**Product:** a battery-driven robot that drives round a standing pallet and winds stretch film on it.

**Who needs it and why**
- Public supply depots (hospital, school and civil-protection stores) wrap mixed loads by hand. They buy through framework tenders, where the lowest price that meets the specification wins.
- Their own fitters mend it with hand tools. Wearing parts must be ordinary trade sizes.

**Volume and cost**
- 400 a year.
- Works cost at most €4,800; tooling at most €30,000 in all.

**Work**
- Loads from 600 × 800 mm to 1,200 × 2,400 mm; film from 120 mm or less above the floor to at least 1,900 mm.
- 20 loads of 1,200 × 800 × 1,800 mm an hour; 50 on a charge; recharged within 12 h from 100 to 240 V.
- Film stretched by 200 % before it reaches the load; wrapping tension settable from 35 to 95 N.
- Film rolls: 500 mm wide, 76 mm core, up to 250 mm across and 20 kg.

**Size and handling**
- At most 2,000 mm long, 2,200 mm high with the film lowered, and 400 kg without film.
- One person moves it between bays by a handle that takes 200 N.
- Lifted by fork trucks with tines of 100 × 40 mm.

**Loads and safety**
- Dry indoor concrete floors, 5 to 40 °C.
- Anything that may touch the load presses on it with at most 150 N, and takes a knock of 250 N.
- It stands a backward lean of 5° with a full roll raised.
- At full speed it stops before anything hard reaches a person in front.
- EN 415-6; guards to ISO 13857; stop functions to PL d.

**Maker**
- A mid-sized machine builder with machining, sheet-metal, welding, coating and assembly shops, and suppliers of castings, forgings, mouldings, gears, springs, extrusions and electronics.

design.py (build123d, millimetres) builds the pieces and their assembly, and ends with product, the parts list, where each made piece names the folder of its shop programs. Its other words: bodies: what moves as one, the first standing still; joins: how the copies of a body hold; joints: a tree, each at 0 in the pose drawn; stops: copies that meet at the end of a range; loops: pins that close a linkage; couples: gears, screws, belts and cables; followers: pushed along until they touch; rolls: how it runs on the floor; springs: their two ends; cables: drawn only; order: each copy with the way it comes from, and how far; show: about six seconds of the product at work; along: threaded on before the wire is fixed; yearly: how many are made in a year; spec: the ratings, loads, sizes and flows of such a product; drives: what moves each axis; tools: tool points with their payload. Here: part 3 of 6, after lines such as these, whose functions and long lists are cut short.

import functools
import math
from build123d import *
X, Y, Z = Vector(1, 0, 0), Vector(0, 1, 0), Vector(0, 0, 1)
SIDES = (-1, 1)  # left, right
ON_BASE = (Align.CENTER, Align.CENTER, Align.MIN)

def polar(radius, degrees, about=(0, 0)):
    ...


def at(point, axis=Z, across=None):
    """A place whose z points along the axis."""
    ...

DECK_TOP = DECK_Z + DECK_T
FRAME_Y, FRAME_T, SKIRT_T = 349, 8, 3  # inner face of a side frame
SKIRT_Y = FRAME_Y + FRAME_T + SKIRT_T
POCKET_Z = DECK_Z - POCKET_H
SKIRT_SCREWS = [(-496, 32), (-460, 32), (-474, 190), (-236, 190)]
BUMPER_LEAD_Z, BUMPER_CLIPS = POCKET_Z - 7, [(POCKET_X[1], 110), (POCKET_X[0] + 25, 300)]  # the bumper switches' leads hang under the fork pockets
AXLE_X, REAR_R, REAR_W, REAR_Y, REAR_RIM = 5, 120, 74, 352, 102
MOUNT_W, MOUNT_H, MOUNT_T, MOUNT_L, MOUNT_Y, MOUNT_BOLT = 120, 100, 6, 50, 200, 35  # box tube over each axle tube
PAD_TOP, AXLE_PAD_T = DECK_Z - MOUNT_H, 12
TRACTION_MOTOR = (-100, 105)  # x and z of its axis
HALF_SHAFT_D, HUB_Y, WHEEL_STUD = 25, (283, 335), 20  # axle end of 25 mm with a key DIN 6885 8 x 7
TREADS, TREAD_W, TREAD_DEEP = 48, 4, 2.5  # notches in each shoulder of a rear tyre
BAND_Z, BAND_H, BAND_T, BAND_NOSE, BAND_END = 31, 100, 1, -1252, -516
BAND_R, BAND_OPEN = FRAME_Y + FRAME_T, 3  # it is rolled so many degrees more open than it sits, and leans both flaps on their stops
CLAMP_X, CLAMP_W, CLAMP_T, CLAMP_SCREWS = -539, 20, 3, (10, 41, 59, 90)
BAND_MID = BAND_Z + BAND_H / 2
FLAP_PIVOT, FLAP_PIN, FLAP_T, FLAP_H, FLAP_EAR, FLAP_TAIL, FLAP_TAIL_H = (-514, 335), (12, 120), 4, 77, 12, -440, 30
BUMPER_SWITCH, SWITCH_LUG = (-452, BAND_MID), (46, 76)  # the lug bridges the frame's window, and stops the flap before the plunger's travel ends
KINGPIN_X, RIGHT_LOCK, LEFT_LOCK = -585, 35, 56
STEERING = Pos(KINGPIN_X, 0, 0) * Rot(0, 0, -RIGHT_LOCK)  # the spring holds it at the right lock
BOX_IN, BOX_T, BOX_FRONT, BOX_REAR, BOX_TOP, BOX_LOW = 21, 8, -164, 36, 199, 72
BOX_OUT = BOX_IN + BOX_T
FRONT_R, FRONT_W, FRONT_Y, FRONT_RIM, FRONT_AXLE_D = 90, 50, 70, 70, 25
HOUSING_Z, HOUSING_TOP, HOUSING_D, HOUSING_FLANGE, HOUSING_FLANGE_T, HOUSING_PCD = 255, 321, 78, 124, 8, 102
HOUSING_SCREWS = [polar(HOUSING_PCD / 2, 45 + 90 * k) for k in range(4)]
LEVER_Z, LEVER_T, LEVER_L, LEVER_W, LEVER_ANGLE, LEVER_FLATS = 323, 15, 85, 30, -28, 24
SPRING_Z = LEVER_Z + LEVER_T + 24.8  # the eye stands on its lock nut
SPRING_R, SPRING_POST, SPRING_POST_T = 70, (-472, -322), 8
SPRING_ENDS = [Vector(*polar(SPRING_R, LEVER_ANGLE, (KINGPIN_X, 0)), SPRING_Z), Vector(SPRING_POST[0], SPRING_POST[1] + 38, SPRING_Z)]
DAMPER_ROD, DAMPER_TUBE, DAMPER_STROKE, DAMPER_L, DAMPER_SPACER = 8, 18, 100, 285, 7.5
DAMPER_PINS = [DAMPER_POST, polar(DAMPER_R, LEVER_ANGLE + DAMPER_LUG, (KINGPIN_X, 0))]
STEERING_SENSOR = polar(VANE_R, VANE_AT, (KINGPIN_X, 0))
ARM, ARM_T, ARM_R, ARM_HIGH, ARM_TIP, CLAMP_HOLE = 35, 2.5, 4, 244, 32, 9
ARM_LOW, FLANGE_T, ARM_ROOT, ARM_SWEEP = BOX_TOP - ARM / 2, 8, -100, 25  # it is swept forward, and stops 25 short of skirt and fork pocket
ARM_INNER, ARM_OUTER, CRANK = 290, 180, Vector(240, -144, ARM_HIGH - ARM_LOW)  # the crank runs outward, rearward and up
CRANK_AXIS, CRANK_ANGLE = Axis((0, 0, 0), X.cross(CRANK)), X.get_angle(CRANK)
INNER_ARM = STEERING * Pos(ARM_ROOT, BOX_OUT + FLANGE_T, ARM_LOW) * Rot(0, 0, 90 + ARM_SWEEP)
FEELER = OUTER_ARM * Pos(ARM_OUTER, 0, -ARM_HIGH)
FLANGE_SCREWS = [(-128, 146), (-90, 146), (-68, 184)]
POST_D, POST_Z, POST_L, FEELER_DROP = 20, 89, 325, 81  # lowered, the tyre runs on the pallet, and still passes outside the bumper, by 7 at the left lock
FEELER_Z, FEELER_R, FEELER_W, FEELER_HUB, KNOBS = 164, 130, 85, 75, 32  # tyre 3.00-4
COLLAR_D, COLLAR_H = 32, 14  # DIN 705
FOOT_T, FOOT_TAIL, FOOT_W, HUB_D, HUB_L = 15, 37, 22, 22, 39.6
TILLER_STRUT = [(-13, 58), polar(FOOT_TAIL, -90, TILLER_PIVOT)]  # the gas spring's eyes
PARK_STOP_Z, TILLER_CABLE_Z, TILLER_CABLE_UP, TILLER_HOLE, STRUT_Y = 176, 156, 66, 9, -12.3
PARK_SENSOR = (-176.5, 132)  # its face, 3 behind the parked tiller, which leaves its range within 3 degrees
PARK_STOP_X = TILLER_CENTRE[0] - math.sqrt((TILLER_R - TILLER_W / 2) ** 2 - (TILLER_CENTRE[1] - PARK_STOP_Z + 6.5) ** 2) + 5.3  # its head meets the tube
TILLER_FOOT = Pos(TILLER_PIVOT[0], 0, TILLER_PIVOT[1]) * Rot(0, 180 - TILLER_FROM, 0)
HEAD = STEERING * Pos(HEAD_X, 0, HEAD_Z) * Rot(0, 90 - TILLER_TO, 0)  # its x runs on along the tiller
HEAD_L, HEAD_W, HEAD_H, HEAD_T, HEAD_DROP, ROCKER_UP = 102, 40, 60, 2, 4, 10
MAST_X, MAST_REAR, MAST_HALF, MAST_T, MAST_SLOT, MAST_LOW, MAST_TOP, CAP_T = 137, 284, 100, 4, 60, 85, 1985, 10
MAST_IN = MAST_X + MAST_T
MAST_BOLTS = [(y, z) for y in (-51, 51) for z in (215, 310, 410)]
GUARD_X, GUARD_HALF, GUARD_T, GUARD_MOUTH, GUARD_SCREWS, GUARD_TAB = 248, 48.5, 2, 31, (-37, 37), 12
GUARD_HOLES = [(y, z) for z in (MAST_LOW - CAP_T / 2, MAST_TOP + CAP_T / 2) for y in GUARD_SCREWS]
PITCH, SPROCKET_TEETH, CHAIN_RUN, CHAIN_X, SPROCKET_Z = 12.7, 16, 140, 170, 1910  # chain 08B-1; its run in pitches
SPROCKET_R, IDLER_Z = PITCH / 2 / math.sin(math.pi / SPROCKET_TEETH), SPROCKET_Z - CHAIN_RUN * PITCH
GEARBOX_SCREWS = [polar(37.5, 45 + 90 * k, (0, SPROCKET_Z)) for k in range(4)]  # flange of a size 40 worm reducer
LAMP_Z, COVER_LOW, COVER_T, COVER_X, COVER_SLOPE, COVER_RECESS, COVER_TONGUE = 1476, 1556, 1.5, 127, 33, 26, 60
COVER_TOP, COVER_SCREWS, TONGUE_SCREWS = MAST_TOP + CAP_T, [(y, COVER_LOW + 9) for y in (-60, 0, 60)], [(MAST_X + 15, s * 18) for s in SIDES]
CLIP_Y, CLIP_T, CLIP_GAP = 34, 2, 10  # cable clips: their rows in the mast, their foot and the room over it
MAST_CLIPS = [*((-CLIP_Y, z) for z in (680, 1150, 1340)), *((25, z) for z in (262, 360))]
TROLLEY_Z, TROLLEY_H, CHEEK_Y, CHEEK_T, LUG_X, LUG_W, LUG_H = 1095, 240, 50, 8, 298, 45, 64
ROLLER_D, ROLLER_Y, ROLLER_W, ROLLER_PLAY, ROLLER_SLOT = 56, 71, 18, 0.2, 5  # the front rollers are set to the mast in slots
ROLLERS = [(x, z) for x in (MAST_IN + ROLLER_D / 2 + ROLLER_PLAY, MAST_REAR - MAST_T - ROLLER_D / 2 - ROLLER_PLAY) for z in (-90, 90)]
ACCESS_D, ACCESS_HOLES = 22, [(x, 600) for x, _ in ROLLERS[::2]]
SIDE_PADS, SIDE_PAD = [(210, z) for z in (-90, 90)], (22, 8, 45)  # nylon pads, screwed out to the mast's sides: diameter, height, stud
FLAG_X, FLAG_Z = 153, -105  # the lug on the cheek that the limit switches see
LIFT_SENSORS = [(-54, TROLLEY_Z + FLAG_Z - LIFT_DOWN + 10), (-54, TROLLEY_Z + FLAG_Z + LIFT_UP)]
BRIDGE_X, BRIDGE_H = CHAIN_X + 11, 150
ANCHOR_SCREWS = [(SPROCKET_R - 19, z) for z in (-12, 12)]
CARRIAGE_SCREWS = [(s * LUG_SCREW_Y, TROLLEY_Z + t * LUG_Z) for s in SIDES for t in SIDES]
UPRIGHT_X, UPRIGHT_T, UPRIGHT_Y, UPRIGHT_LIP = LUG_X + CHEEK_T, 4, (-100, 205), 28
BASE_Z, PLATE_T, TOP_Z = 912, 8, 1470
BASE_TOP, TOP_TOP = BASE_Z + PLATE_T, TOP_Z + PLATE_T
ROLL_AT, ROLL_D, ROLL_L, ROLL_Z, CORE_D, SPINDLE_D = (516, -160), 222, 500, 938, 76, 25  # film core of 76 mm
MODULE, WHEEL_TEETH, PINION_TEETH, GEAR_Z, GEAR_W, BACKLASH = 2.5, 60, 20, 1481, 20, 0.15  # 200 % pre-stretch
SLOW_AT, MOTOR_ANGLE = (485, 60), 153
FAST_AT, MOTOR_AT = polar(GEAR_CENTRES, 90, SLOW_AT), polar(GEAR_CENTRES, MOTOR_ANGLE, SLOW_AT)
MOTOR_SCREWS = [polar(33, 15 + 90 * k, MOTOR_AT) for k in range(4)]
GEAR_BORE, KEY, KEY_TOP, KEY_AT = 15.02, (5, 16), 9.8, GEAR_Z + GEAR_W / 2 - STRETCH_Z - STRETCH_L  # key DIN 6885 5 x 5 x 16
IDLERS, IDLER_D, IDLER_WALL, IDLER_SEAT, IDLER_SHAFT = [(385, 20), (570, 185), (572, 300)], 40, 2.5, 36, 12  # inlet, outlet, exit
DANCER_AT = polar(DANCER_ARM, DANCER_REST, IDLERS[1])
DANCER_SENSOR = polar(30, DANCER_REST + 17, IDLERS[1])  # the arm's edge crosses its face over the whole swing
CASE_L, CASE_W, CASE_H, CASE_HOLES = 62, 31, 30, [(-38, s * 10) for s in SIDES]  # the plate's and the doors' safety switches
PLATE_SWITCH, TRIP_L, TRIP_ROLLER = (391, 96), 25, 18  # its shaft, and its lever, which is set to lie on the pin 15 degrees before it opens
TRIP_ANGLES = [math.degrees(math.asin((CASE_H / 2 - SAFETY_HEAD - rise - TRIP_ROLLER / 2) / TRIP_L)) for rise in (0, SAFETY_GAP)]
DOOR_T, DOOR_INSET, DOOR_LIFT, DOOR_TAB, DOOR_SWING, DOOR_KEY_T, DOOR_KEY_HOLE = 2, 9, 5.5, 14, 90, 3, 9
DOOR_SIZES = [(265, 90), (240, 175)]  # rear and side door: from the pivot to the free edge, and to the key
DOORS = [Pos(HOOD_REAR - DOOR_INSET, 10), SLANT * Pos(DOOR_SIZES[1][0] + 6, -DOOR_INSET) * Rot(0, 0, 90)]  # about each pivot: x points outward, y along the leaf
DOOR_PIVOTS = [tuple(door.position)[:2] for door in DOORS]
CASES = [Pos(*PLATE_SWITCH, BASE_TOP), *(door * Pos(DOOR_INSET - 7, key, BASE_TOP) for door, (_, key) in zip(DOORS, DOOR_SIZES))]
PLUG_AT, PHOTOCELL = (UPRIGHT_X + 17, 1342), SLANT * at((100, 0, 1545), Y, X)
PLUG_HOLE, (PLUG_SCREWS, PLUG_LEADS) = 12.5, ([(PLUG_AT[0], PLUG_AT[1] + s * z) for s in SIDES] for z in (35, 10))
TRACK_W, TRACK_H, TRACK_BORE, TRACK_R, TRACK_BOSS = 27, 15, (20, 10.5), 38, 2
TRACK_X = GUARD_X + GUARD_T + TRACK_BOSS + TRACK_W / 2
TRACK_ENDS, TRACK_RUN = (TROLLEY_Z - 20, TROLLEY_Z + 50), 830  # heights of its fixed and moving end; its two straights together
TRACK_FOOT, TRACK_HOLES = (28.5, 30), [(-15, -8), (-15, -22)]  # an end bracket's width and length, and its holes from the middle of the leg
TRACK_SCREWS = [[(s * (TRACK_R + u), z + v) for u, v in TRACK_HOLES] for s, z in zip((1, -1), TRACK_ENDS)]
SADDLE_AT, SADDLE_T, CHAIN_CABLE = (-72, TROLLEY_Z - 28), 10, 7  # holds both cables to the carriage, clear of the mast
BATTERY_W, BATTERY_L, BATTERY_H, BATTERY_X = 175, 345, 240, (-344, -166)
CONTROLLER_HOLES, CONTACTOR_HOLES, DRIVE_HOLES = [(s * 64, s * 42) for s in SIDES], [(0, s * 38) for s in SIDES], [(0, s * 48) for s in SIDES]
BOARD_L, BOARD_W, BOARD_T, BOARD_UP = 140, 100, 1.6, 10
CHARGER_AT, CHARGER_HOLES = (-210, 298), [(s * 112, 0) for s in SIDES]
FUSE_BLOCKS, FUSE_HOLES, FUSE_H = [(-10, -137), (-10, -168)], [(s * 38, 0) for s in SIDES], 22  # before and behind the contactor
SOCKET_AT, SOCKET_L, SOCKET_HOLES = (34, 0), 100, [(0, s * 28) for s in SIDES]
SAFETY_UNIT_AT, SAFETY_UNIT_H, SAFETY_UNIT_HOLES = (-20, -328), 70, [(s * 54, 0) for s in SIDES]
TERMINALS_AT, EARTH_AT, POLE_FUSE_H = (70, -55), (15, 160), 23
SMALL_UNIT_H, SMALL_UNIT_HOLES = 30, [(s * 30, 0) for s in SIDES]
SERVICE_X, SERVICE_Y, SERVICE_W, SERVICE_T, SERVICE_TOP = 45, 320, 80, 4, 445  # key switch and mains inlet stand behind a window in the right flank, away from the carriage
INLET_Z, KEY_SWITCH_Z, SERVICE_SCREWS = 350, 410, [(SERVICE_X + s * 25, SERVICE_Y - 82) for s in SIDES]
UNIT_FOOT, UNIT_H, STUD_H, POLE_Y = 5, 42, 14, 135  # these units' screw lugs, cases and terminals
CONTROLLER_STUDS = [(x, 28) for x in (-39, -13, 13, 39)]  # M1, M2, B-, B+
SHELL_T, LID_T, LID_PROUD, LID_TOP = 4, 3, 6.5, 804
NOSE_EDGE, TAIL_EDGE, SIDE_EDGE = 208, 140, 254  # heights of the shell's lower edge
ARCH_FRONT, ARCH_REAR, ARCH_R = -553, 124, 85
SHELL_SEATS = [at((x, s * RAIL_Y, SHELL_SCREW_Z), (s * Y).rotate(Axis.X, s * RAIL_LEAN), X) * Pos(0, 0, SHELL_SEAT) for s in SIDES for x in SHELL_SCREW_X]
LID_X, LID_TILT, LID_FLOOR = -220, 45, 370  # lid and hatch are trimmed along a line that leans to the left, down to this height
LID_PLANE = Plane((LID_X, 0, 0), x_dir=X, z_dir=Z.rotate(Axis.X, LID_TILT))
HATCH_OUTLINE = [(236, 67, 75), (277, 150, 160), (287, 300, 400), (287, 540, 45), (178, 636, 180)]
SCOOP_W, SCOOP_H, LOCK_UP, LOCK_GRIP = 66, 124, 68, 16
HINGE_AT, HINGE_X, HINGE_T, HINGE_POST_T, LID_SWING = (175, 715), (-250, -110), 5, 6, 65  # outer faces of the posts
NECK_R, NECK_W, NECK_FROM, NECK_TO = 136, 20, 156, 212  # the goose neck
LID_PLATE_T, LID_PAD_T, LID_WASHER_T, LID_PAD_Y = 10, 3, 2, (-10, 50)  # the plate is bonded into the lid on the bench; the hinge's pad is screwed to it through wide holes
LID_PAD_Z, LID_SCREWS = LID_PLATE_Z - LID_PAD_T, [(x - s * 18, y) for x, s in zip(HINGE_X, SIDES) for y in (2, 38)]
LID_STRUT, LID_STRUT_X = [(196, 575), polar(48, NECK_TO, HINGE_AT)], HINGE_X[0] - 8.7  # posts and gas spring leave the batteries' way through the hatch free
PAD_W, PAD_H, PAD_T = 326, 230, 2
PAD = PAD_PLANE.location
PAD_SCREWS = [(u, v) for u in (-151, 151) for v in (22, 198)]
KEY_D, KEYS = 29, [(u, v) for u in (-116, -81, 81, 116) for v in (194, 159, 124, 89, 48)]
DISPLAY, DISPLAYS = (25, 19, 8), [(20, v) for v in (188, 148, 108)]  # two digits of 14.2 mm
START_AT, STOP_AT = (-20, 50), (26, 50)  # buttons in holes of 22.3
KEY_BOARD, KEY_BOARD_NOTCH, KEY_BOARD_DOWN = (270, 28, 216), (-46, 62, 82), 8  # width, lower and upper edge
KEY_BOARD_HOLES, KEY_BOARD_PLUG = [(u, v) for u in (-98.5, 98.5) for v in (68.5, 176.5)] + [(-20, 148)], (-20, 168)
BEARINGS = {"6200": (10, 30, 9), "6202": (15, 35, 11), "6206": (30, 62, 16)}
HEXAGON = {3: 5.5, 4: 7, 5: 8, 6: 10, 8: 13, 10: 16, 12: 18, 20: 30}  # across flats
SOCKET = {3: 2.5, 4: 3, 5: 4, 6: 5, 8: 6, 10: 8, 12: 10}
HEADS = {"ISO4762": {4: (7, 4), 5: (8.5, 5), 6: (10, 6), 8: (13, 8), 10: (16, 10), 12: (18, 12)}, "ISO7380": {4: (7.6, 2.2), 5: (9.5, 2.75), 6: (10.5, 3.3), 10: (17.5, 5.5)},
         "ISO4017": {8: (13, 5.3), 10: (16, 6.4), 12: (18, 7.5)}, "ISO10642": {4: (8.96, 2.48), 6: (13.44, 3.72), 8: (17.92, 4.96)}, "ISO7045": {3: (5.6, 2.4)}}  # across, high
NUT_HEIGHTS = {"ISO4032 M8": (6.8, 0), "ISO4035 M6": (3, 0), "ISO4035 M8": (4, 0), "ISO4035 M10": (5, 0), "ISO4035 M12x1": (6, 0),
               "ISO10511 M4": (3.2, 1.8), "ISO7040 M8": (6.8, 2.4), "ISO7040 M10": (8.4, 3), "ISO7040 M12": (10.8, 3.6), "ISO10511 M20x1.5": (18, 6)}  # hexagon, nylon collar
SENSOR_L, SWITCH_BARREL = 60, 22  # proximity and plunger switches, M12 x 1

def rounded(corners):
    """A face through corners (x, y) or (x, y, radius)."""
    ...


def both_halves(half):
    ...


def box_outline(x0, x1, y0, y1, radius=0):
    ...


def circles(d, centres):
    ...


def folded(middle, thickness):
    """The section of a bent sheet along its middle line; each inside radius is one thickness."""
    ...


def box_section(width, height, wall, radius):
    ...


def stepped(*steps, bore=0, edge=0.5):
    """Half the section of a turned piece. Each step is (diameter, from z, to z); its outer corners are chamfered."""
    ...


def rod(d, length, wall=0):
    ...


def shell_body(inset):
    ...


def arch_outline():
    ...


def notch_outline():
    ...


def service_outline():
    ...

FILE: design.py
def make_shell():
    with BuildPart() as shell:
        add(shell_body(0))
        add(shell_body(SHELL_T), mode=Mode.SUBTRACT)
        split(bisect_by=Plane.XY.offset(TAIL_EDGE))
        with Locations((ARCH_FRONT + 20, 0, NOSE_EDGE)):
            Box(300, 800, 200, align=(Align.MAX, Align.CENTER, Align.MAX), mode=Mode.SUBTRACT)
        with BuildSketch(Plane.XZ):
            add(arch_outline())
        extrude(amount=400, both=True, mode=Mode.SUBTRACT)
        with Locations([seat * Pos(0, 0, 3) for seat in SHELL_SEATS]):
            CounterBoreHole(3, 5, 3, depth=12)
        with BuildSketch(Plane.YZ.offset(60)):
            add(notch_outline())
        extrude(amount=250, mode=Mode.SUBTRACT)
        with BuildSketch(Plane.XZ):
            add(service_outline())
        extrude(amount=-400, mode=Mode.SUBTRACT)
        with BuildSketch(LID_PLANE.offset(LID_FLOOR)):
            add(rounded(both_halves(HATCH_OUTLINE)))
        extrude(amount=500, mode=Mode.SUBTRACT)
    return shell.part


def make_hinge_arm():
    """A goose neck that swings the lid clear of the hatch's edge."""
    outer, inner, top = NECK_R + NECK_W / 2, NECK_R - NECK_W / 2, LID_PAD_Z
    with BuildSketch() as side:
        SlotArc(CenterArc(HINGE_AT, NECK_R, NECK_FROM, NECK_TO - NECK_FROM), NECK_W)
        with Locations(polar(NECK_R / 2, NECK_TO, HINGE_AT)):
            SlotCenterToCenter(NECK_R, NECK_W, rotation=NECK_TO)
        add(rounded([(LID_PAD_Y[0] + 8, top), (LID_PAD_Y[0] + 8, top - 10), polar(outer - 2, NECK_FROM + 18, HINGE_AT), polar(inner + 4, NECK_FROM + 4, HINGE_AT), (LID_PAD_Y[1] + 8, top)]))
        add(circles(8.1, [HINGE_AT]), mode=Mode.SUBTRACT)
        add(circles(5, LID_STRUT[1:]), mode=Mode.SUBTRACT)
    with BuildPart() as arm:
        with BuildSketch(Plane.YZ):
            add(side.sketch)
        extrude(amount=HINGE_T / 2, both=True)
    return arm.part


def hinge_plate(thickness, hole):
    with BuildPart() as plate:
        with BuildSketch():
            add(box_outline(HINGE_X[0] - 11, HINGE_X[1] + 11, *LID_PAD_Y, 8))
            add(circles(hole, LID_SCREWS), mode=Mode.SUBTRACT)
        extrude(amount=thickness)
    return plate.part


def make_hinge_pad():
    return hinge_plate(LID_PAD_T, 7)


def make_lid_plate():
    return hinge_plate(LID_PLATE_T, 5)


def make_keypad_plate():
    with BuildPart() as plate:
        with BuildSketch():
            add(box_outline(-PAD_W / 2, PAD_W / 2, 0, PAD_H, 3))
            add(circles(4.5, PAD_SCREWS), mode=Mode.SUBTRACT)
            add(circles(KEY_D + 0.6, KEYS), mode=Mode.SUBTRACT)
            add(circles(22.3, [START_AT, STOP_AT]), mode=Mode.SUBTRACT)
            add(circles(4.2, KEY_BOARD_HOLES), mode=Mode.SUBTRACT)  # clinch standoffs M3
            with Locations(DISPLAYS):
                Rectangle(DISPLAY[0] + 0.6, DISPLAY[1] + 0.6, mode=Mode.SUBTRACT)
        extrude(amount=PAD_T)
    return plate.part


def key_board_outline():
    (width, low, high), (left, right, notch) = KEY_BOARD, KEY_BOARD_NOTCH
    return [(-width / 2, low), (left, low), (left, notch), (right, notch), (right, low), (width / 2, low), (width / 2, high), (-width / 2, high)]


def make_keypad_board():
    with BuildPart() as board:
        with BuildSketch():
            add(rounded([(*corner, 4) for corner in key_board_outline()]))
            add(circles(3.2, KEY_BOARD_HOLES), mode=Mode.SUBTRACT)
        extrude(amount=BOARD_T)
    return board.part


# ======================================== Standard parts

def turned(*steps, bore=0, edge=0.5):
    with BuildPart() as body:
        with BuildSketch(Plane.XZ):
            add(stepped(*steps, bore=bore, edge=edge))
        revolve()
    return body.part


def spun(corners):
    with BuildPart() as body:
        with BuildSketch(Plane.XZ):
            add(rounded(corners))
        revolve()
    return body.part


def hexagon(flats, low, high):
    with BuildPart(mode=Mode.PRIVATE) as prism:
        with BuildSketch(Plane.XY.offset(low)):
            RegularPolygon(flats / 2, 6, major_radius=False)
        extrude(amount=high - low)
    return prism.part


@functools.cache
def screw(size):
    standard, thread = size.split(" M")
    d, length = map(int, thread.split("x"))
    wide, high = HEADS[standard][d] if standard in HEADS else (d, 0)
    head = {"ISO4762": [(wide / 2, 0), (wide / 2, 0.9 * high), (0.45 * wide, high)], "ISO4017": [(wide / 2, 0), (wide / 2, high)], "ISO4026": [],
            "ISO7380": [(wide / 2, 0), (wide / 2, 0.15 * high), (0.37 * wide, 0.8 * high, 0.6 * high), (0.2 * wide, high)],
            "ISO7045": [(wide / 2, 0), (wide / 2, high, 0.5 * high)], "ISO10642": [(wide / 2, 0)]}[standard]
    neck, top = (-high, 0) if standard == "ISO10642" else (0, high)
    with BuildPart() as part:
        add(spun([(0, -length), (0.4 * d, -length), (d / 2, 0.1 * d - length), (d / 2, neck), *head, (0, top)]))
        if standard == "ISO4017":
            add(hexagon(wide, 0, high))
        else:
            add(hexagon(SOCKET[d] if standard == "ISO4762" else d / 2, top - 0.4 * d, top), mode=Mode.SUBTRACT)
    return part.part


@functools.cache
def nut(size):
    d, (high, collar) = int(size.split("M")[1].split("x")[0]), NUT_HEIGHTS[size]
    with BuildPart() as part:
        add(hexagon(HEXAGON[d], 0, high))
        if collar:
            Cylinder(0.46 * HEXAGON[d], high + collar, align=ON_BASE)
        Hole(d / 2)
    return part.part


@functools.cache
def washer(bore, outside, thickness):
    return rod(outside, thickness, (outside - bore) / 2)


@functools.cache
def bearing_ring(number, inner):
    bore, outside, wide = BEARINGS[number]
    race = bore + 0.32 * (outside - bore)
    return washer(bore, race, wide) if inner else turned((outside, 0, wide), bore=race + 0.2, edge=0.3)


def shoulder_screw(d, length, thread, reach, head, high):
    """ISO 7379; the shoulder's end lies on z = 0."""
    with BuildPart() as part:
        add(turned((thread, -reach, 0), (d - 0.02, 0, length), (head, length, length + high), edge=0.3))
        add(hexagon(d / 2, length + high / 2, length + high), mode=Mode.SUBTRACT)
    return part.part


def eye_bolt(shank):
    """M8, with the ring of DIN 580 in the plane XZ."""
    with BuildPart() as part:
        add(turned((8, -shank, 0), (20, 0, 6)))
        with Locations(at((0, 0, 18), Y)):
            Torus(14, 4)
    return part.part


def standoff(d, length, stud):
    with BuildPart() as part:
        add(hexagon(HEXAGON[d], 0, length))
        add(turned((d, -stud, 0), edge=0.3))
        with Locations((0, 0, length)):
            Hole(d / 2, 2.2 * d)
    return part.part


def grommet(bore, hole, wall):
    """Its groove takes a wall that stands on z = 0."""
    lip = hole + min(4, hole / 5)
    return turned((lip, -2, 0), (hole, 0, wall), (lip, wall, wall + 2), bore=bore)


def cable_clip(bundle):
    """Its foot lies on z = 0, and the cables pass along y."""
    with BuildPart() as clip:
        Box(bundle + 3, 20, CLIP_T, align=ON_BASE)
        with BuildSketch(Plane.XZ):
            add(box_outline(-bundle / 2 - 1.5, bundle / 2 + 1.5, 0, CLIP_T + CLIP_GAP + 1.5, 2))
            add(box_outline(-bundle / 2, bundle / 2, CLIP_T, CLIP_T + CLIP_GAP, 1), mode=Mode.SUBTRACT)
        extrude(amount=5, both=True)
    return clip.part


def make_cable_saddle():
    """Its foot lies on z = 0, and two cables pass along x."""
    with BuildPart() as saddle:
        Box(14, 30, SADDLE_T, align=ON_BASE)
        with Locations([(0, s * 8, 0) for s in SIDES]):
            Box(14, CHAIN_CABLE + 0.2, CHAIN_CABLE + 0.2, align=ON_BASE, mode=Mode.SUBTRACT)
        Hole(2.5)
    return saddle.part


def make_side_pad():
    """Its face lies on z = 0."""
    d, high, length = SIDE_PAD
    with BuildPart() as pad:
        add(turned((d, 0, high), (8, high, high + length), edge=0.8))
        add(hexagon(4, high + length - 4, high + length), mode=Mode.SUBTRACT)
    return pad.part


RING_TERMINAL_HOLE = 5.3  # hole in the ring
RING_TERMINAL_B = 9.5  # ring's outer diameter
RING_TERMINAL_T = 0.8  # ring thickness
RING_TERMINAL_F = 7.3  # from the stud's axis to the sleeve
RING_TERMINAL_H = 10.5  # sleeve length
RING_TERMINAL_BARREL = 4.0  # barrel's outer diameter; its bore is BARREL - 2 T
RING_TERMINAL_BARRELL = 4.8  # barrel length
RING_TERMINAL_SLEEVE = 4.9  # sleeve diameter before crimping


def make_ring_terminal_terminal():
    with BuildPart() as terminal:
        with BuildSketch():
            Circle(RING_TERMINAL_B / 2)
            with Locations((RING_TERMINAL_F / 2 - 0.1, 0)):
                Rectangle(RING_TERMINAL_F - 0.2, 0.85 * RING_TERMINAL_BARREL)  # the neck, which runs into the barrel
            Circle(RING_TERMINAL_HOLE / 2, mode=Mode.SUBTRACT)
        extrude(amount=RING_TERMINAL_T)
        with BuildSketch(Plane.YZ.offset(RING_TERMINAL_F - 0.8)):
            with Locations((0, RING_TERMINAL_BARREL / 2)):
                Circle(RING_TERMINAL_BARREL / 2)
                Circle(RING_TERMINAL_BARREL / 2 - RING_TERMINAL_T, mode=Mode.SUBTRACT)
        extrude(amount=RING_TERMINAL_BARRELL)
    return terminal.part


def make_ring_terminal_sleeve():
    with BuildPart() as sleeve:
        with BuildSketch(Plane.YZ.offset(RING_TERMINAL_F)):
            with Locations((0, RING_TERMINAL_BARREL / 2)):
                Circle(RING_TERMINAL_SLEEVE / 2)
                Circle(RING_TERMINAL_BARREL / 2 + 0.03, mode=Mode.SUBTRACT)
        extrude(amount=RING_TERMINAL_H)
        fillet(sleeve.edges().filter_by(GeomType.CIRCLE).group_by(Axis.X)[-1].sort_by(SortBy.RADIUS)[-1], 0.2)
    return sleeve.part


def make_circlip():
    with BuildPart() as clip:
        with BuildSketch():
            with Locations((0, 0.4)):
                Circle(11.7)
            add(box_outline(-6, 6, -13.4, -7, 2))
            Circle(9.5, mode=Mode.SUBTRACT)
            add(box_outline(-1.8, 1.8, -14, 0), mode=Mode.SUBTRACT)
            add(circles(2, [(s * 3.8, -11.3) for s in SIDES]), mode=Mode.SUBTRACT)
        extrude(amount=1.2)
    return clip.part


def make_gear_key():
    with BuildPart() as key:
        with BuildSketch(Plane.YZ):
            SlotOverall(KEY[1], KEY[0], rotation=90)
        extrude(amount=KEY[0])
    return key.part


def make_set_collar():
    with BuildPart() as collar:
        add(turned((COLLAR_D, 0, COLLAR_H), bore=POST_D + 0.05))
        with Locations(at((COLLAR_D / 2, 0, COLLAR_H / 2), X)):
            Hole(3, COLLAR_D / 2)
    return collar.part


def make_clamp_knob():
    with BuildPart() as knob:
        with BuildSketch(Plane.XY.offset(9)):
            Circle(16)
            with PolarLocations(19, 7):
                Circle(5.5, mode=Mode.SUBTRACT)
        extrude(amount=11)
        add(turned((8, -20, 0), (15, 0, 9)))
    return knob.part


def make_arm_plug():
    with BuildPart() as plug:
        with BuildSketch():
            RectangleRounded(ARM + 1, ARM + 1, ARM_R)
        extrude(amount=5)
        fillet(plug.edges().group_by(Axis.Z)[-1], 2)
        with BuildSketch():
            add(box_section(ARM - 2 * ARM_T + 0.2, ARM - 2 * ARM_T + 0.2, 1.2, ARM_R - ARM_T))
        extrude(amount=-13)
    return plug.part


def make_hole_plug():
    """Its head lies on z = 0; six fingers catch behind the mast's wall."""
    r = ACCESS_D / 2
    with BuildPart() as plug:
        add(spun([(0, 0), (r - 1.2, 0), (r - 1.2, -MAST_T - 3), (r - 0.5, -MAST_T - 3), (r + 0.4, -MAST_T - 0.5), (r - 0.05, -MAST_T), (r - 0.05, 0), (r + 2.25, 0), (r + 2.25, 1.5, 1), (0, 1.5)]))
        with Locations((0, 0, -MAST_T - 3)):
            with PolarLocations(r, 6):
                Box(6, 2, MAST_T + 2.5, align=ON_BASE, mode=Mode.SUBTRACT)
    return plug.part


def strut_eye(d):
    """The eye of a gas spring or damper whose rod and pins are d across."""
    with BuildPart(mode=Mode.PRIVATE) as eye:
        with BuildSketch():
            Circle(d)
            add(box_outline(0, 16, -0.8 * d, 0.8 * d))
            Circle(d / 2 + 0.05, mode=Mode.SUBTRACT)
        extrude(amount=d / 2, both=True)
    return eye.part


def strut_tube(d, outside, stroke):
    with BuildPart() as tube:
        add(strut_eye(d))
        with Locations(at((16, 0, 0), X)):
            add(turned((outside, 0, stroke + 30), edge=1.5))
        with Locations(at((stroke + 46, 0, 0), X)):
            Hole(d / 2 + 0.05, stroke + 24)
    return tube.part


def strut_rod(d, stroke, length):
    with BuildPart() as bar:
        add(strut_eye(d))
        with Locations(at((16, 0, 0), X)):
            add(rod(d, length - stroke - 40))
    return bar.part

# ======================================== Wheels and drives, as bought

def make_transaxle():
    """Gearcase with differential, axle tubes, pads, motor and brake, about the axle's middle."""
    u, v = TRACTION_MOTOR[0] - AXLE_X, TRACTION_MOTOR[1] - REAR_R
    with BuildPart() as axle:
        with BuildSketch(Plane.XZ):
            Circle(68)
            with Locations((u, v)):
                Circle(56)
            make_hull()
        extrude(amount=45, both=True)
        for s in SIDES:
            with Locations(at((0, 0, 0), s * Y)):
                add(turned((80, 45, 62), (44, 62, HUB_Y[0] - 35), (56, HUB_Y[0] - 35, HUB_Y[0] - 8), edge=3))
            with Locations((0, s * MOUNT_Y, PAD_TOP - REAR_R - AXLE_PAD_T)):
                Box(2 * MOUNT_BOLT + 26, MOUNT_L, AXLE_PAD_T, align=ON_BASE)
            with Locations([(t * MOUNT_BOLT, s * MOUNT_Y) for t in SIDES]):
                Hole(5.5)
            with Locations(at((0, s * (HUB_Y[0] - 8), 0), s * Y)):
                Hole(15.05, 200)
        with Locations(at((u, 0, v), -Y)):
            add(turned((104, 45, 60), (98, 60, 195), (104, 195, 215), (84, 215, 255), edge=2))
        with BuildSketch(Plane.XZ.offset(244)):  # the brake's hand release, reached from the rear
            add(folded([(u, v + 35), (u, v + 62), (100, v + 62)], 6))
        extrude(amount=8)
    return axle.part


def make_half_shaft():
    with BuildPart() as shaft:
        add(turned((30, HUB_Y[0] - 207, HUB_Y[0]), (HALF_SHAFT_D - 0.02, HUB_Y[0], HUB_Y[1] - 1), (12, HUB_Y[1] - 1, HUB_Y[1] + WHEEL_STUD)))
        with BuildSketch(Plane.YZ):
            with Locations((0, sum(HUB_Y) / 2)):
                SlotOverall(40, 8, rotation=90)
        extrude(amount=15.5)
    return shaft.part


def make_rear_rim():
    inner, web = REAR_Y - REAR_W, REAR_Y - 28
    with BuildPart() as rim:
        add(spun([(HALF_SHAFT_D / 2, HUB_Y[0]), (24, HUB_Y[0]), (26, web - 8, 6), (REAR_RIM - 9, web - 8, 6), (REAR_RIM - 6, inner), (REAR_RIM, inner), (REAR_RIM, REAR_Y),
                  (REAR_RIM - 5, REAR_Y, 2), (REAR_RIM - 9, web, 10), (25, web, 4), (23, HUB_Y[1], 2), (HALF_SHAFT_D / 2, HUB_Y[1])]))
        with Locations((8, 0, REAR_Y)):
            Box(15.6, 8, 2 * REAR_W, mode=Mode.SUBTRACT)  # keyway
    return rim.part


def solid_tyre(inside, outside, low, high):
    return spun([(inside, low), (outside, low + 2, 7), (outside, high - 2, 7), (inside, high)])


def make_rear_tyre():
    with BuildPart() as tyre:
        add(solid_tyre(REAR_RIM, REAR_R, REAR_Y - REAR_W, REAR_Y))
        with Locations([Rot(0, 0, 360 / TREADS * (k + 0.5)) * Pos(REAR_R, 0, z) for k in range(TREADS) for z in (REAR_Y - REAR_W, REAR_Y)]):
            Box(2 * TREAD_DEEP, TREAD_W, 40, mode=Mode.SUBTRACT)
    return tyre.part


def make_front_rim():
    with BuildPart() as rim:
        add(turned((2 * FRONT_RIM, 0, FRONT_W), bore=47, edge=1))
        for low in (0, FRONT_W / 2 + 4):
            with BuildSketch(Plane.XY.offset(low)):
                Circle(FRONT_RIM - 6)
                Circle(29, mode=Mode.SUBTRACT)
                with PolarLocations(FRONT_RIM / 2, 10):
                    Rectangle(FRONT_RIM, 5, mode=Mode.SUBTRACT)  # ribs
            extrude(amount=FRONT_W / 2 - 4, mode=Mode.SUBTRACT)
    return rim.part


def make_front_tyre():
    return solid_tyre(FRONT_RIM, FRONT_R, 0, FRONT_W)


def wheel_bearings(length):
    """A wheel's two sealed bearings 6204 with the tube between them."""
    return turned((46.9, 0, 14), (26, 14, length - 14), (46.9, length - 14, length), bore=20, edge=0.4)


def make_feeler_rim():
    half = FEELER_HUB / 2
    side = [(23.5, half - 1), (26, half - 1), (26, 6, 3), (46, 6, 3), (48, 25, 2), (58, 29.5), (58, 27.5), (50, 24)]
    return spun([*side, *((c[0], -c[1], *c[2:]) for c in reversed(side))])


def make_feeler_tyre():
    half, crown = FEELER_W / 2, FEELER_R - 5
    with BuildPart() as tyre:
        add(spun([(50, -24), (58, -27.5), (72, -half, 20), (crown, -half, 33), (crown, half, 33), (72, half, 20), (58, 27.5), (50, 24)]))
        rows = [(0, 0), *((s * k, s * lean) for s in SIDES for k, lean in ((1, 5), (2, 25), (3, 46)))]
        with Locations([Rot(0, 0, 360 / KNOBS * (k + row / 2)) * Pos(crown - 33, 0, math.copysign(half - 33, row) if row else 0) * Rot(0, -lean, 0) * Pos(34, 0, 0) * Rot(45, 0, 0)
                        for row, lean in rows for k in range(KNOBS)]):
            Box(7, 13, 13)  # diamond knobs
    return tyre.part


def make_lift_gearmotor():
    """Worm reducer of size 40; its flange lies on z = 0 and its motor hangs along +x."""
    with BuildPart() as gear_motor:
        with BuildSketch():
            RectangleRounded(100, 100, 18)
        extrude(amount=78)
        Cylinder(25, 3, align=(Align.CENTER, Align.CENTER, Align.MAX))
        with Locations(at((0, -40, 39), X)):
            add(turned((58, -52, 58), (76, 58, 72), (72, 72, 205), (76, 205, 225), edge=2))
        with Locations(at((0, 0, -3), -Z)):
            Hole(12.55, 70)
        with Locations([at((SPROCKET_Z - z, y, 0), -Z) for y, z in GEARBOX_SCREWS]):
            Hole(3, 11)
    return gear_motor.part


def make_lift_shaft():
    """It lies in the gearmotor's frame, with its key on +x."""
    tip = MAST_X - CHAIN_X - 3.6
    with BuildPart() as shaft:
        add(turned((19.98, tip, tip + 28), (25, tip + 28, 66)))
        with BuildSketch(Plane.YZ):
            with Locations((0, tip + 14)):
                SlotOverall(22, 6, rotation=90)
        extrude(amount=12.5)
    return shaft.part


def sprocket(bore):
    with BuildPart() as wheel:
        add(spun([(bore / 2, -3.6), (SPROCKET_R - 3, -3.6), (SPROCKET_R + 2.5, -2), (SPROCKET_R + 2.5, 2), (SPROCKET_R - 3, 3.6), (bore / 2, 3.6)]))
        with BuildSketch():
            with PolarLocations(SPROCKET_R, SPROCKET_TEETH):
                Circle(4.3)
                add(rounded([(-1.8, -3.9), (4, -6.6), (4, 6.6), (-1.8, 3.9)]))
        extrude(amount=4, both=True, mode=Mode.SUBTRACT)
    return wheel.part


def make_drive_sprocket():
    with BuildPart() as wheel:
        add(sprocket(20))
        add(turned((45, 0, 24.4), bore=20))
        with Locations((6.4, 0)):
            Box(12.8, 6, 60, mode=Mode.SUBTRACT)  # keyway
        with Locations(at((22.5, 0, 14), X)):
            Hole(3, 12)
    return wheel.part


def make_chain():
    """It runs round z at the origin and at its other sprocket on +x; the side plates are drawn as bands."""
    run = CHAIN_RUN * PITCH
    bend = [polar(SPROCKET_R, 90 + 360 * k / SPROCKET_TEETH) for k in range(1, SPROCKET_TEETH // 2)]
    with BuildPart() as chain:
        with BuildSketch(Plane.XY.offset(7.25)):
            with Locations((run / 2, 0)):
                SlotCenterToCenter(run, 2 * SPROCKET_R + 11.8)
                SlotCenterToCenter(run, 2 * SPROCKET_R - 11.8, mode=Mode.SUBTRACT)
        extrude(amount=-3.35)
        mirror(about=Plane.XY)
        with Locations([(k * PITCH, s * SPROCKET_R) for k in range(CHAIN_RUN + 1) for s in SIDES] + bend + [(run - x, y) for x, y in bend]):
            Cylinder(4.25, 7.8)
    return chain.part


def make_chain_link():
    """The attachment link: two plates on the chain's pins, and a block that takes the trolley's screws."""
    with BuildPart() as link:
        with BuildSketch(Plane.YZ.offset(CHAIN_X - 9)):
            add(box_outline(SPROCKET_R - 27, SPROCKET_R + 5.9, -19, 19, 4))
        extrude(amount=BRIDGE_X - CHAIN_X + 9)
        with Locations((CHAIN_X, SPROCKET_R + 4.1, 0)):
            Box(14.5, 20, 40, mode=Mode.SUBTRACT)
        with Locations([at((BRIDGE_X, y, z), X) for y, z in ANCHOR_SCREWS]):
            Hole(3)
    return link.part


def make_track_end():
    """An end bracket of the energy chain; it hangs from z = 0, with its foot on -y."""
    wide, long = TRACK_FOOT
    with BuildPart() as end:
        with BuildSketch():
            add(box_outline(-TRACK_W / 2, TRACK_W / 2, TRACK_H / 2 - wide, TRACK_H / 2, 2.2))
            Rectangle(*TRACK_BORE, mode=Mode.SUBTRACT)
        extrude(amount=-long)
        with Locations([at((-TRACK_W / 2 - TRACK_BOSS, *p), -X) for p in TRACK_HOLES]):
            Cylinder(5, TRACK_BOSS, align=(Align.CENTER, Align.CENTER, Align.MAX))
            Hole(2.5, 12)
    return end.part


def make_film_gearmotor():
    """Its flange lies on z = 0 and it hangs below."""
    with BuildPart() as gear_motor:
        add(turned((78, -235, -215), (74, -215, -85), (80, -85, 0), (40, 0, 4), edge=1))
        with Locations((0, 0, 4)):
            Hole(10.55, 44)
        with Locations([(x - MOTOR_AT[0], y - MOTOR_AT[1]) for x, y in MOTOR_SCREWS]):
            Hole(3, 12)
    return gear_motor.part


def make_film_shaft():
    shoulder = GEAR_Z - TOP_Z
    with BuildPart() as shaft:
        add(turned((21, -39, shoulder), (15, shoulder, shoulder + GEAR_W - 0.5)))
        with Locations((0, 0, shoulder + GEAR_W - 0.5)):
            Hole(3, 17)
        with Locations((4.5, 0, shoulder + GEAR_W / 2)):
            add(make_gear_key())
    return shaft.part


def make_film_roll():
    return turned((ROLL_D, 0, ROLL_L), bore=CORE_D, edge=2)


# ======================================== Electric units, as bought

def unit(length, width, height, holes, body, fins=0):
    """A case on a screw plate; body is the case's length and width."""
    with BuildPart() as case:
        with BuildSketch():
            RectangleRounded(length, width, 4)
            add(circles(5.5, holes), mode=Mode.SUBTRACT)
        extrude(amount=UNIT_FOOT)
        with BuildSketch():
            RectangleRounded(*body, 4)
        extrude(amount=height)
        if fins:
            with Locations((0, 0, height)):
                with GridLocations(0, body[1] / (fins + 1), 1, fins):
                    Box(length, 4, 16, mode=Mode.SUBTRACT)
    return case.part


def with_studs(case, height, places):
    with BuildPart() as part:
        add(case)
        with Locations([(*p, height) for p in places]):
            add(turned((14, 0, 3), (8, 3, STUD_H)))
    return part.part


def make_battery():
    with BuildPart() as case:
        with BuildSketch():
            RectangleRounded(BATTERY_W - 4, BATTERY_L - 4, 8)
        extrude(amount=BATTERY_H - 26)
        with BuildSketch(Plane.XY.offset(BATTERY_H - 26)):
            RectangleRounded(BATTERY_W, BATTERY_L, 10)
        extrude(amount=26)
    return with_studs(case.part, BATTERY_H, [(0, s * POLE_Y) for s in SIDES])


def make_traction_controller():
    return with_studs(unit(140, 96, UNIT_H, CONTROLLER_HOLES, (114, 96)), UNIT_H, CONTROLLER_STUDS)


def make_contactor():
    return with_studs(unit(44, 88, UNIT_H + 20, CONTACTOR_HOLES, (44, 62)), UNIT_H + 20, [(0, s * 18) for s in SIDES])


def make_motor_drive():
    return unit(56, 108, UNIT_H, DRIVE_HOLES, (56, 82))


def make_charger():
    return unit(240, 96, 65, CHARGER_HOLES, (208, 96), fins=7)


def make_main_fuse():
    """It is screwed on a battery's pole, and has a stud of its own."""
    with BuildPart() as fuse:
        with BuildSketch(Plane.XY.offset(3)):
            RectangleRounded(24, 24, 3)
        extrude(amount=POLE_FUSE_H - 3)
        with Locations(at((0, 0, 3), -Z)):
            Hole(4, STUD_H)
    return with_studs(fuse.part, POLE_FUSE_H, [(0, 0)])


def make_pole_boot():
    return spun([(6.9, 0), (11, 0), (11, 20, 4), (4.7, 24), (4.7, 20), (7.7, 17), (7.7, 3), (6.9, 2.5)])


def make_fuse_block():
    return with_studs(unit(88, 28, FUSE_H, FUSE_HOLES, (62, 28)), FUSE_H, [(20, 0)])


def make_safety_controller():
    return unit(120, 40, SAFETY_UNIT_H, SAFETY_UNIT_HOLES, (96, 40))


def make_battery_socket():
    return unit(SOCKET_L, 68, 25, SOCKET_HOLES, (SOCKET_L, 45))


def small_unit():
    return unit(70, 30, SMALL_UNIT_H, SMALL_UNIT_HOLES, (48, 30))


def make_mains_inlet():
    with BuildPart() as inlet:
        add(small_unit())
        add(turned((16, -12, 0)))  # gland
        with BuildSketch(Plane.XY.offset(SMALL_UNIT_H)):  # takes a connector IEC 60320 C13
            add(rounded(both_halves([(12.2, -8.2, 2), (12.2, 3.7), (7.7, 8.2)])))
        extrude(amount=-17, mode=Mode.SUBTRACT)
        with Locations([(x, y, SMALL_UNIT_H - 17) for x, y in ((-7, -2), (0, 2), (7, -2))]):
            Box(2, 4, 12, align=ON_BASE)
    return inlet.part


def make_sensor():
    """Its sensing face lies on z = 0."""
    return turned((12, 0, SENSOR_L), edge=0.4)


def make_limit_switch():
    """Its barrel ends on z = 0, where the plunger comes out."""
    with BuildPart() as case:
        add(turned((12, 0, SWITCH_BARREL), edge=0.4))
        with BuildSketch(Plane.XY.offset(SWITCH_BARREL)):
            RectangleRounded(30, 18, 3)
        extrude(amount=36)
        with Locations(at((0, 0, 0), -Z)):
            Hole(3.55, 18)
    return case.part


def make_switch_plunger():
    return turned((7, 0, 15), edge=1)


def switch_case(head):
    """A safety switch that lies on z = 0; its head reaches so far beyond the origin along x."""
    with BuildPart() as case:
        with BuildSketch():
            add(box_outline(-CASE_L, head, -CASE_W / 2, CASE_W / 2, 3))
            add(circles(4.3, CASE_HOLES), mode=Mode.SUBTRACT)
        extrude(amount=CASE_H)
    return case.part


def make_plate_switch():
    with BuildPart() as case:
        add(switch_case(14))
        with Locations(at((0, -CASE_W / 2, CASE_H / 2), -Y)):
            Hole(4.05, 22)
    return case.part


def make_trip_lever():
    """Its shaft lies along z, from the switch's side, and its roller on +x."""
    with BuildPart() as lever:
        add(turned((8, -20, 5)))
        with BuildSketch(Plane.XY.offset(4.5)):
            with Locations((TRIP_L / 2, 0)):
                SlotCenterToCenter(TRIP_L, 10)
        extrude(amount=6)
        with Locations((TRIP_L, 0, 10.5)):
            add(turned((TRIP_ROLLER, 0, 7)))
    return lever.part


def make_door_switch():
    with BuildPart() as case:
        add(switch_case(0))
        with Locations((0, 0, CASE_H / 2)):
            Box(40, 16, 2.4, mode=Mode.SUBTRACT)
    return case.part


def make_door_key():
    """Its foot lies on z = 0, against the door."""
    with BuildPart() as key:
        with BuildSketch():
            RectangleRounded(28, 12, 2)
            add(circles(4, [(s * DOOR_KEY_HOLE, 0) for s in SIDES]), mode=Mode.SUBTRACT)
        extrude(amount=DOOR_KEY_T)
        Box(10, 2, 22, align=ON_BASE)
    return key.part


def make_lamp_base():
    return turned((20, -MAST_T - 4, 0), (62, 0, 14), edge=1)


def make_lamp_dome():
    return spun([(0, 14), (29, 14), (27, 54, 24), (0, 54)])


def make_carriage_plug():
    """Socket and hood of a heavy-duty connector, on the flange's face; its cable leaves along -y."""
    with BuildPart() as plug:
        with BuildSketch():
            RectangleRounded(30, 82, 4)
        extrude(amount=14)
        with BuildSketch(Plane.XY.offset(14)):
            RectangleRounded(30, 66, 5)
        extrude(amount=30)
        with Locations(at((0, -33, 29), -Y)):
            add(turned((26, 0, 10), (22, 10, 20), edge=1))
        with Locations([at((0, z - PLUG_AT[1], 0), -Z) for _, z in PLUG_SCREWS]):
            Hole(2, 9)
    return plug.part


def make_rocker_switch():
    with BuildPart() as switch:
        add(spun([(0, -20), (9.8, -20), (10.5, -HEAD_T - 0.5), (10.5, -HEAD_T), (10, -HEAD_T), (10, 0), (13, 0), (13, 5, 1), (0, 5)]))
        add(turned((20, 5, 11), edge=1))
        with BuildSketch(Plane.XZ):
            add(rounded([(-12, 11.5), (0, 7.5), (12, 11.5)]))
        extrude(amount=12, both=True, mode=Mode.SUBTRACT)
    return switch.part


def button_body(collar, high):
    return turned((22, -16, 0), (collar, 0, high), edge=1)


def make_stop_head():
    return spun([(0, 11), (11, 11), (11, 17), (19, 17), (19, 31, 6), (0, 33)])


def make_key_switch():
    with BuildPart() as switch:
        add(button_body(30, 9))
        add(turned((19, 9, 12)))
        with Locations((0, 0, 12)):
            Box(2.3, 8, 4, mode=Mode.SUBTRACT)  # keyway
    return switch.part


def make_contact_block():
    """With the fixing ring that draws its button against the panel."""
    with BuildPart() as block:
        add(turned((29, -18, 0)))
        with Locations((0, 0, -18)):
            Box(22, 36, 26, align=(Align.CENTER, Align.CENTER, Align.MAX))
        Hole(11, 15)
    return block.part


def make_key():
    with BuildPart() as key:
        Box(12, 12, 7, align=ON_BASE)
        add(turned((KEY_D, 7, KEY_BOARD_DOWN + PAD_T + 1), edge=0.8))
    return key.part


def make_display():
    with BuildPart() as display:
        Box(*DISPLAY, align=ON_BASE)
    return display.part


def make_lock_plug():
    with BuildPart() as plug:
        add(turned((7, -LOCK_GRIP - 5, -LOCK_GRIP), (11, -LOCK_GRIP, 2), edge=0.3))
        with Locations((0, 0, 2)):
            Box(6.8, 2.3, 24, mode=Mode.SUBTRACT)  # keyway
    return plug.part


def make_lock_cam():
    with BuildPart() as cam:
        with BuildSketch(Plane.XY.offset(-LOCK_GRIP)):
            add(box_outline(-6.5, 30, -6.5, 6.5, 4))
        extrude(amount=-2)
        Hole(3.5)
    return cam.part


def thin_nut(flats, d, high):
    with BuildPart() as part:
        add(hexagon(flats, 0, high))
        Hole(d / 2)
    return part.part


# ======================================== Places

TILLER = STEERING * TILLER_FOOT
ARM_CRANK = INNER_ARM * Location(X * ARM_INNER, CRANK_AXIS.direction, CRANK_ANGLE)
COLLARS = [FEELER * Pos(0, 0, z) * Rot(0, 0, 180) for z in (FEELER_Z - FEELER_HUB / 2 - COLLAR_H, FEELER_Z + FEELER_HUB / 2)]
CLAMP_NUT, CLAMP_KNOB = (FEELER * at((0, -y, ARM_HIGH), -Y, X) for y in (ARM / 2, POST_D / 2 + 20))
FLAPS = [Pos(FLAP_PIVOT[0], s * FLAP_PIVOT[1], BAND_MID) * Rot(turn, 0, 0) for s, turn in zip(SIDES, (180, 0))]
REAR_WHEELS = [at((AXLE_X, 0, REAR_R), s * Y, X) for s in SIDES]
FRONT_WHEELS = [STEERING * at((0, s * FRONT_Y, FRONT_R), s * Y, X) for s in SIDES]
KINGPIN_BEARINGS = [Pos(KINGPIN_X, 0, z) for z in (HOUSING_Z, HOUSING_TOP - BEARINGS["6206"][2])]
ADJUSTER = at((SPRING_POST[0], SPRING_ENDS[1].Y - 18, SPRING_Z), Y, Z)
GEARBOX, SPROCKET, IDLER_SPROCKET = (at((x, 0, z), -X, -Z) for x, z in ((MAST_X, SPROCKET_Z), (CHAIN_X, SPROCKET_Z), (CHAIN_X, IDLER_Z)))
GUIDES = [at((x, s * ROLLER_Y, TROLLEY_Z + z), s * Y, X) for s in SIDES for x, z in ROLLERS]
FRONT_GUIDES, REAR_GUIDES = GUIDES[0:2] + GUIDES[4:6], GUIDES[2:4] + GUIDES[6:8]
PADS = [at((x, s * (MAST_HALF - MAST_T - ROLLER_PLAY), TROLLEY_Z + z), -s * Y, X) for s in SIDES for x, z in SIDE_PADS]
TRACK_BRACKETS = [Pos(TRACK_X, s * TRACK_R, z) * Rot(0, 0, turn) for s, z, turn in zip((1, -1), TRACK_ENDS, (0, 180))]
STRETCH = [Pos(*SLOW_AT), Pos(*FAST_AT) * Rot(0, 0, 90 + 180 / PINION_TEETH)]  # slow, fast; a pinion's tooth stands in the gear's gap
FILM_MOTOR = Pos(*MOTOR_AT) * Rot(0, 0, MOTOR_ANGLE)  # a gear's tooth stands in this pinion's gap
SEATS = [at((*p, z), way, X) for z, way in ((BASE_TOP, Z), (TOP_Z, -Z)) for p in (SLOW_AT, FAST_AT)]
ROLLER_AXES, ROLLER_NAMES = [*IDLERS[:2], DANCER_AT, IDLERS[2]], ("inlet idler", "outlet idler", "dancer roller", "exit idler")
TRIP_LEVER = CASES[0] * at((0, -CASE_W / 2, CASE_H / 2), -Y, X.rotate(Axis.Y, TRIP_ANGLES[0]))
DOOR_PINS = [at((*p, z), way) for p in DOOR_PIVOTS for z, way in ((BASE_TOP, Z), (TOP_Z, -Z))]
DOOR_KEYS = [door * at((DOOR_INSET, key, BASE_TOP + CASE_H / 2), -X, Y) for door, (_, key) in zip(DOORS, DOOR_SIZES)]
SENSORS = [at((*STEERING_SENSOR, BOX_TOP + 2)), *(at((FLAG_X - 2, *p), -X, Y) for p in LIFT_SENSORS), at((*DANCER_SENSOR, TOP_Z + 1)), STEERING * at((PARK_SENSOR[0], 0, PARK_SENSOR[1]), X, Y)]
SWITCHES = [at((BUMPER_SWITCH[0], s * (FRAME_Y - 0.5), BUMPER_SWITCH[1]), -s * Y, X) for s in SIDES]
FLAP_GAP = FRAME_T - FLAP_T  # between a flap's tail and its lug
ROCKER = HEAD * at((HEAD_L + 2 * HEAD_T, 0, ROCKER_UP - HEAD_DROP), X, Z)
CARRIAGE_PLUG = at((PLUG_AT[0], UPRIGHT_Y[0], PLUG_AT[1]), -Y, X)
BATTERIES = [Pos(x, 0, DECK_TOP) * Rot(0, 0, turn) for x, turn in zip(BATTERY_X, (0, 180))]
MAIN_FUSE = Pos(BATTERY_X[1], -POLE_Y, DECK_TOP + BATTERY_H)
BOOTS = [Pos(BATTERY_X[0], -POLE_Y, DECK_TOP + BATTERY_H), *(Pos(x, POLE_Y, DECK_TOP + BATTERY_H) for x in BATTERY_X), MAIN_FUSE * Pos(0, 0, POLE_FUSE_H)]
KEY_SWITCH, INLET = (at((SERVICE_X, SERVICE_Y, z), Y, -X) for z in (KEY_SWITCH_Z, INLET_Z))
BUTTONS = [PAD * Pos(*p, PAD_T) for p in (START_AT, STOP_AT)]
HINGE_ARMS = [x + s * (0.4 + HINGE_T / 2) for x, s in zip(HINGE_X, SIDES)]
STRUT_EYES = [[(STEERING * Pos(x, STRUT_Y, z)).position for x, z in TILLER_STRUT], [Vector(LID_STRUT_X, *p) for p in LID_STRUT],
              [Vector(*p, LEVER_Z + LEVER_T + DAMPER_SPACER + DAMPER_ROD / 2) for p in DAMPER_PINS]]  # tiller, lid, damper: tube's eye, rod's eye
AHEAD, ACROSS = (-X).rotate(Axis.Z, -RIGHT_LOCK), Y.rotate(Axis.Z, -RIGHT_LOCK)  # as the steering stands
STRUT_AXES = [ACROSS, X, Z]
STRUT_TUBES = [at(a, pin, b - a) for (a, b), pin in zip(STRUT_EYES, STRUT_AXES)]
STRUT_RODS = [at(b, pin, a - b) for (a, b), pin in zip(STRUT_EYES, STRUT_AXES)]
STRUT_PIN, LONG_STUD = STEERING * at((TILLER_STRUT[0][0], BOX_IN, TILLER_STRUT[0][1]), -Y), at((HINGE_X[0], *LID_STRUT[0]), -X)
EARTH = at((*EARTH_AT, DECK_TOP), Z, X)
CLIPS = [*(at((x, s * y, POCKET_Z), -Z, Y) for x, y in BUMPER_CLIPS for s in SIDES), *(at((MAST_IN, *p), X, Y) for p in MAST_CLIPS)]
SHORT_STUDS = [STEERING * at((TILLER_STRUT[1][0], -FOOT_T / 2, TILLER_STRUT[1][1]), -Y), at((HINGE_ARMS[0] - HINGE_T / 2, *LID_STRUT[1]), -X)]


def upright(points, z, way=Z):
    return [at((*p, z), way, X) for p in points]


def lengthwise(points, x, way=X):
    return [at((x, *p), way, Y) for p in points]


def both_sides(points, y):
    return [at((x, s * y, z), s * Y, X) for s in SIDES for x, z in points]


SCREWS = {  # size, and where each head bears
    "Skirt screw": ("ISO7380 M4x8", both_sides(SKIRT_SCREWS, SKIRT_Y)),
    "Bumper screw": ("ISO7380 M5x10", both_sides([(CLAMP_X, BAND_Z + z) for z in CLAMP_SCREWS], BAND_R + BAND_T + CLAMP_T)),
    "Shell screw": ("ISO7380 M5x10", SHELL_SEATS),
    "Axle bolt": ("ISO4017 M10x35", upright([(AXLE_X + t * MOUNT_BOLT, s * MOUNT_Y) for s in SIDES for t in SIDES], PAD_TOP - AXLE_PAD_T, -Z)),
    "Housing screw": ("ISO4762 M8x16", upright([(KINGPIN_X + x, y) for x, y in HOUSING_SCREWS], DECK_TOP + HOUSING_FLANGE_T)),
    "Feeler screw": ("ISO4762 M8x16", [STEERING * at((x, BOX_OUT + FLANGE_T, z), Y) for x, z in FLANGE_SCREWS]),
    "Collar screw": ("ISO4026 M6x6", [p * at((POST_D / 2 + 6, 0, COLLAR_H / 2), X) for p in COLLARS]),
    "Park stop": ("ISO4017 M8x30", [STEERING * at((PARK_STOP_X, 0, PARK_STOP_Z), -X, Y)]),
    "Mast bolt": ("ISO4017 M12x20", lengthwise(MAST_BOLTS, MAST_IN + 2.5)),
    "Gearbox screw": ("ISO7380 M6x12", lengthwise(GEARBOX_SCREWS, MAST_IN)),
    "Sprocket screw": ("ISO4026 M6x10", [SPROCKET * at((22.5, 0, 14), X)]),
    "Tensioner bolt": ("ISO4762 M12x60", lengthwise([(0, IDLER_Z)], CHAIN_X + 6)),
    "Guard screw": ("ISO7380 M5x10", lengthwise(GUARD_HOLES, MAST_REAR + GUARD_T)),
    "Cover screw": ("ISO7380 M4x6", lengthwise(COVER_SCREWS, MAST_X - COVER_T, -X)),
    "Tongue screw": ("ISO7380 M4x8", upright(TONGUE_SCREWS, COVER_TOP + COVER_T)),
    "Front roller screw": ("ISO4762 M10x35", [p * Pos(0, 0, BEARINGS["6200"][2]) for p in FRONT_GUIDES]),
    "Rear roller screw": ("ISO4762 M10x30", [p * Pos(0, 0, BEARINGS["6200"][2]) for p in REAR_GUIDES]),
    "Track screw": ("ISO7380 M5x12", lengthwise(TRACK_SCREWS[0], GUARD_X, -X)),
    "Track post screw": ("ISO7380 M5x12", lengthwise([*TRACK_SCREWS[1], SADDLE_AT], UPRIGHT_X + UPRIGHT_T)),
    "Link screw": ("ISO4762 M6x25", lengthwise([(y, TROLLEY_Z + z) for y, z in ANCHOR_SCREWS], BRIDGE_X + CHEEK_T)),
    "Carriage screw": ("ISO4762 M8x12", lengthwise(CARRIAGE_SCREWS, UPRIGHT_X + UPRIGHT_T)),
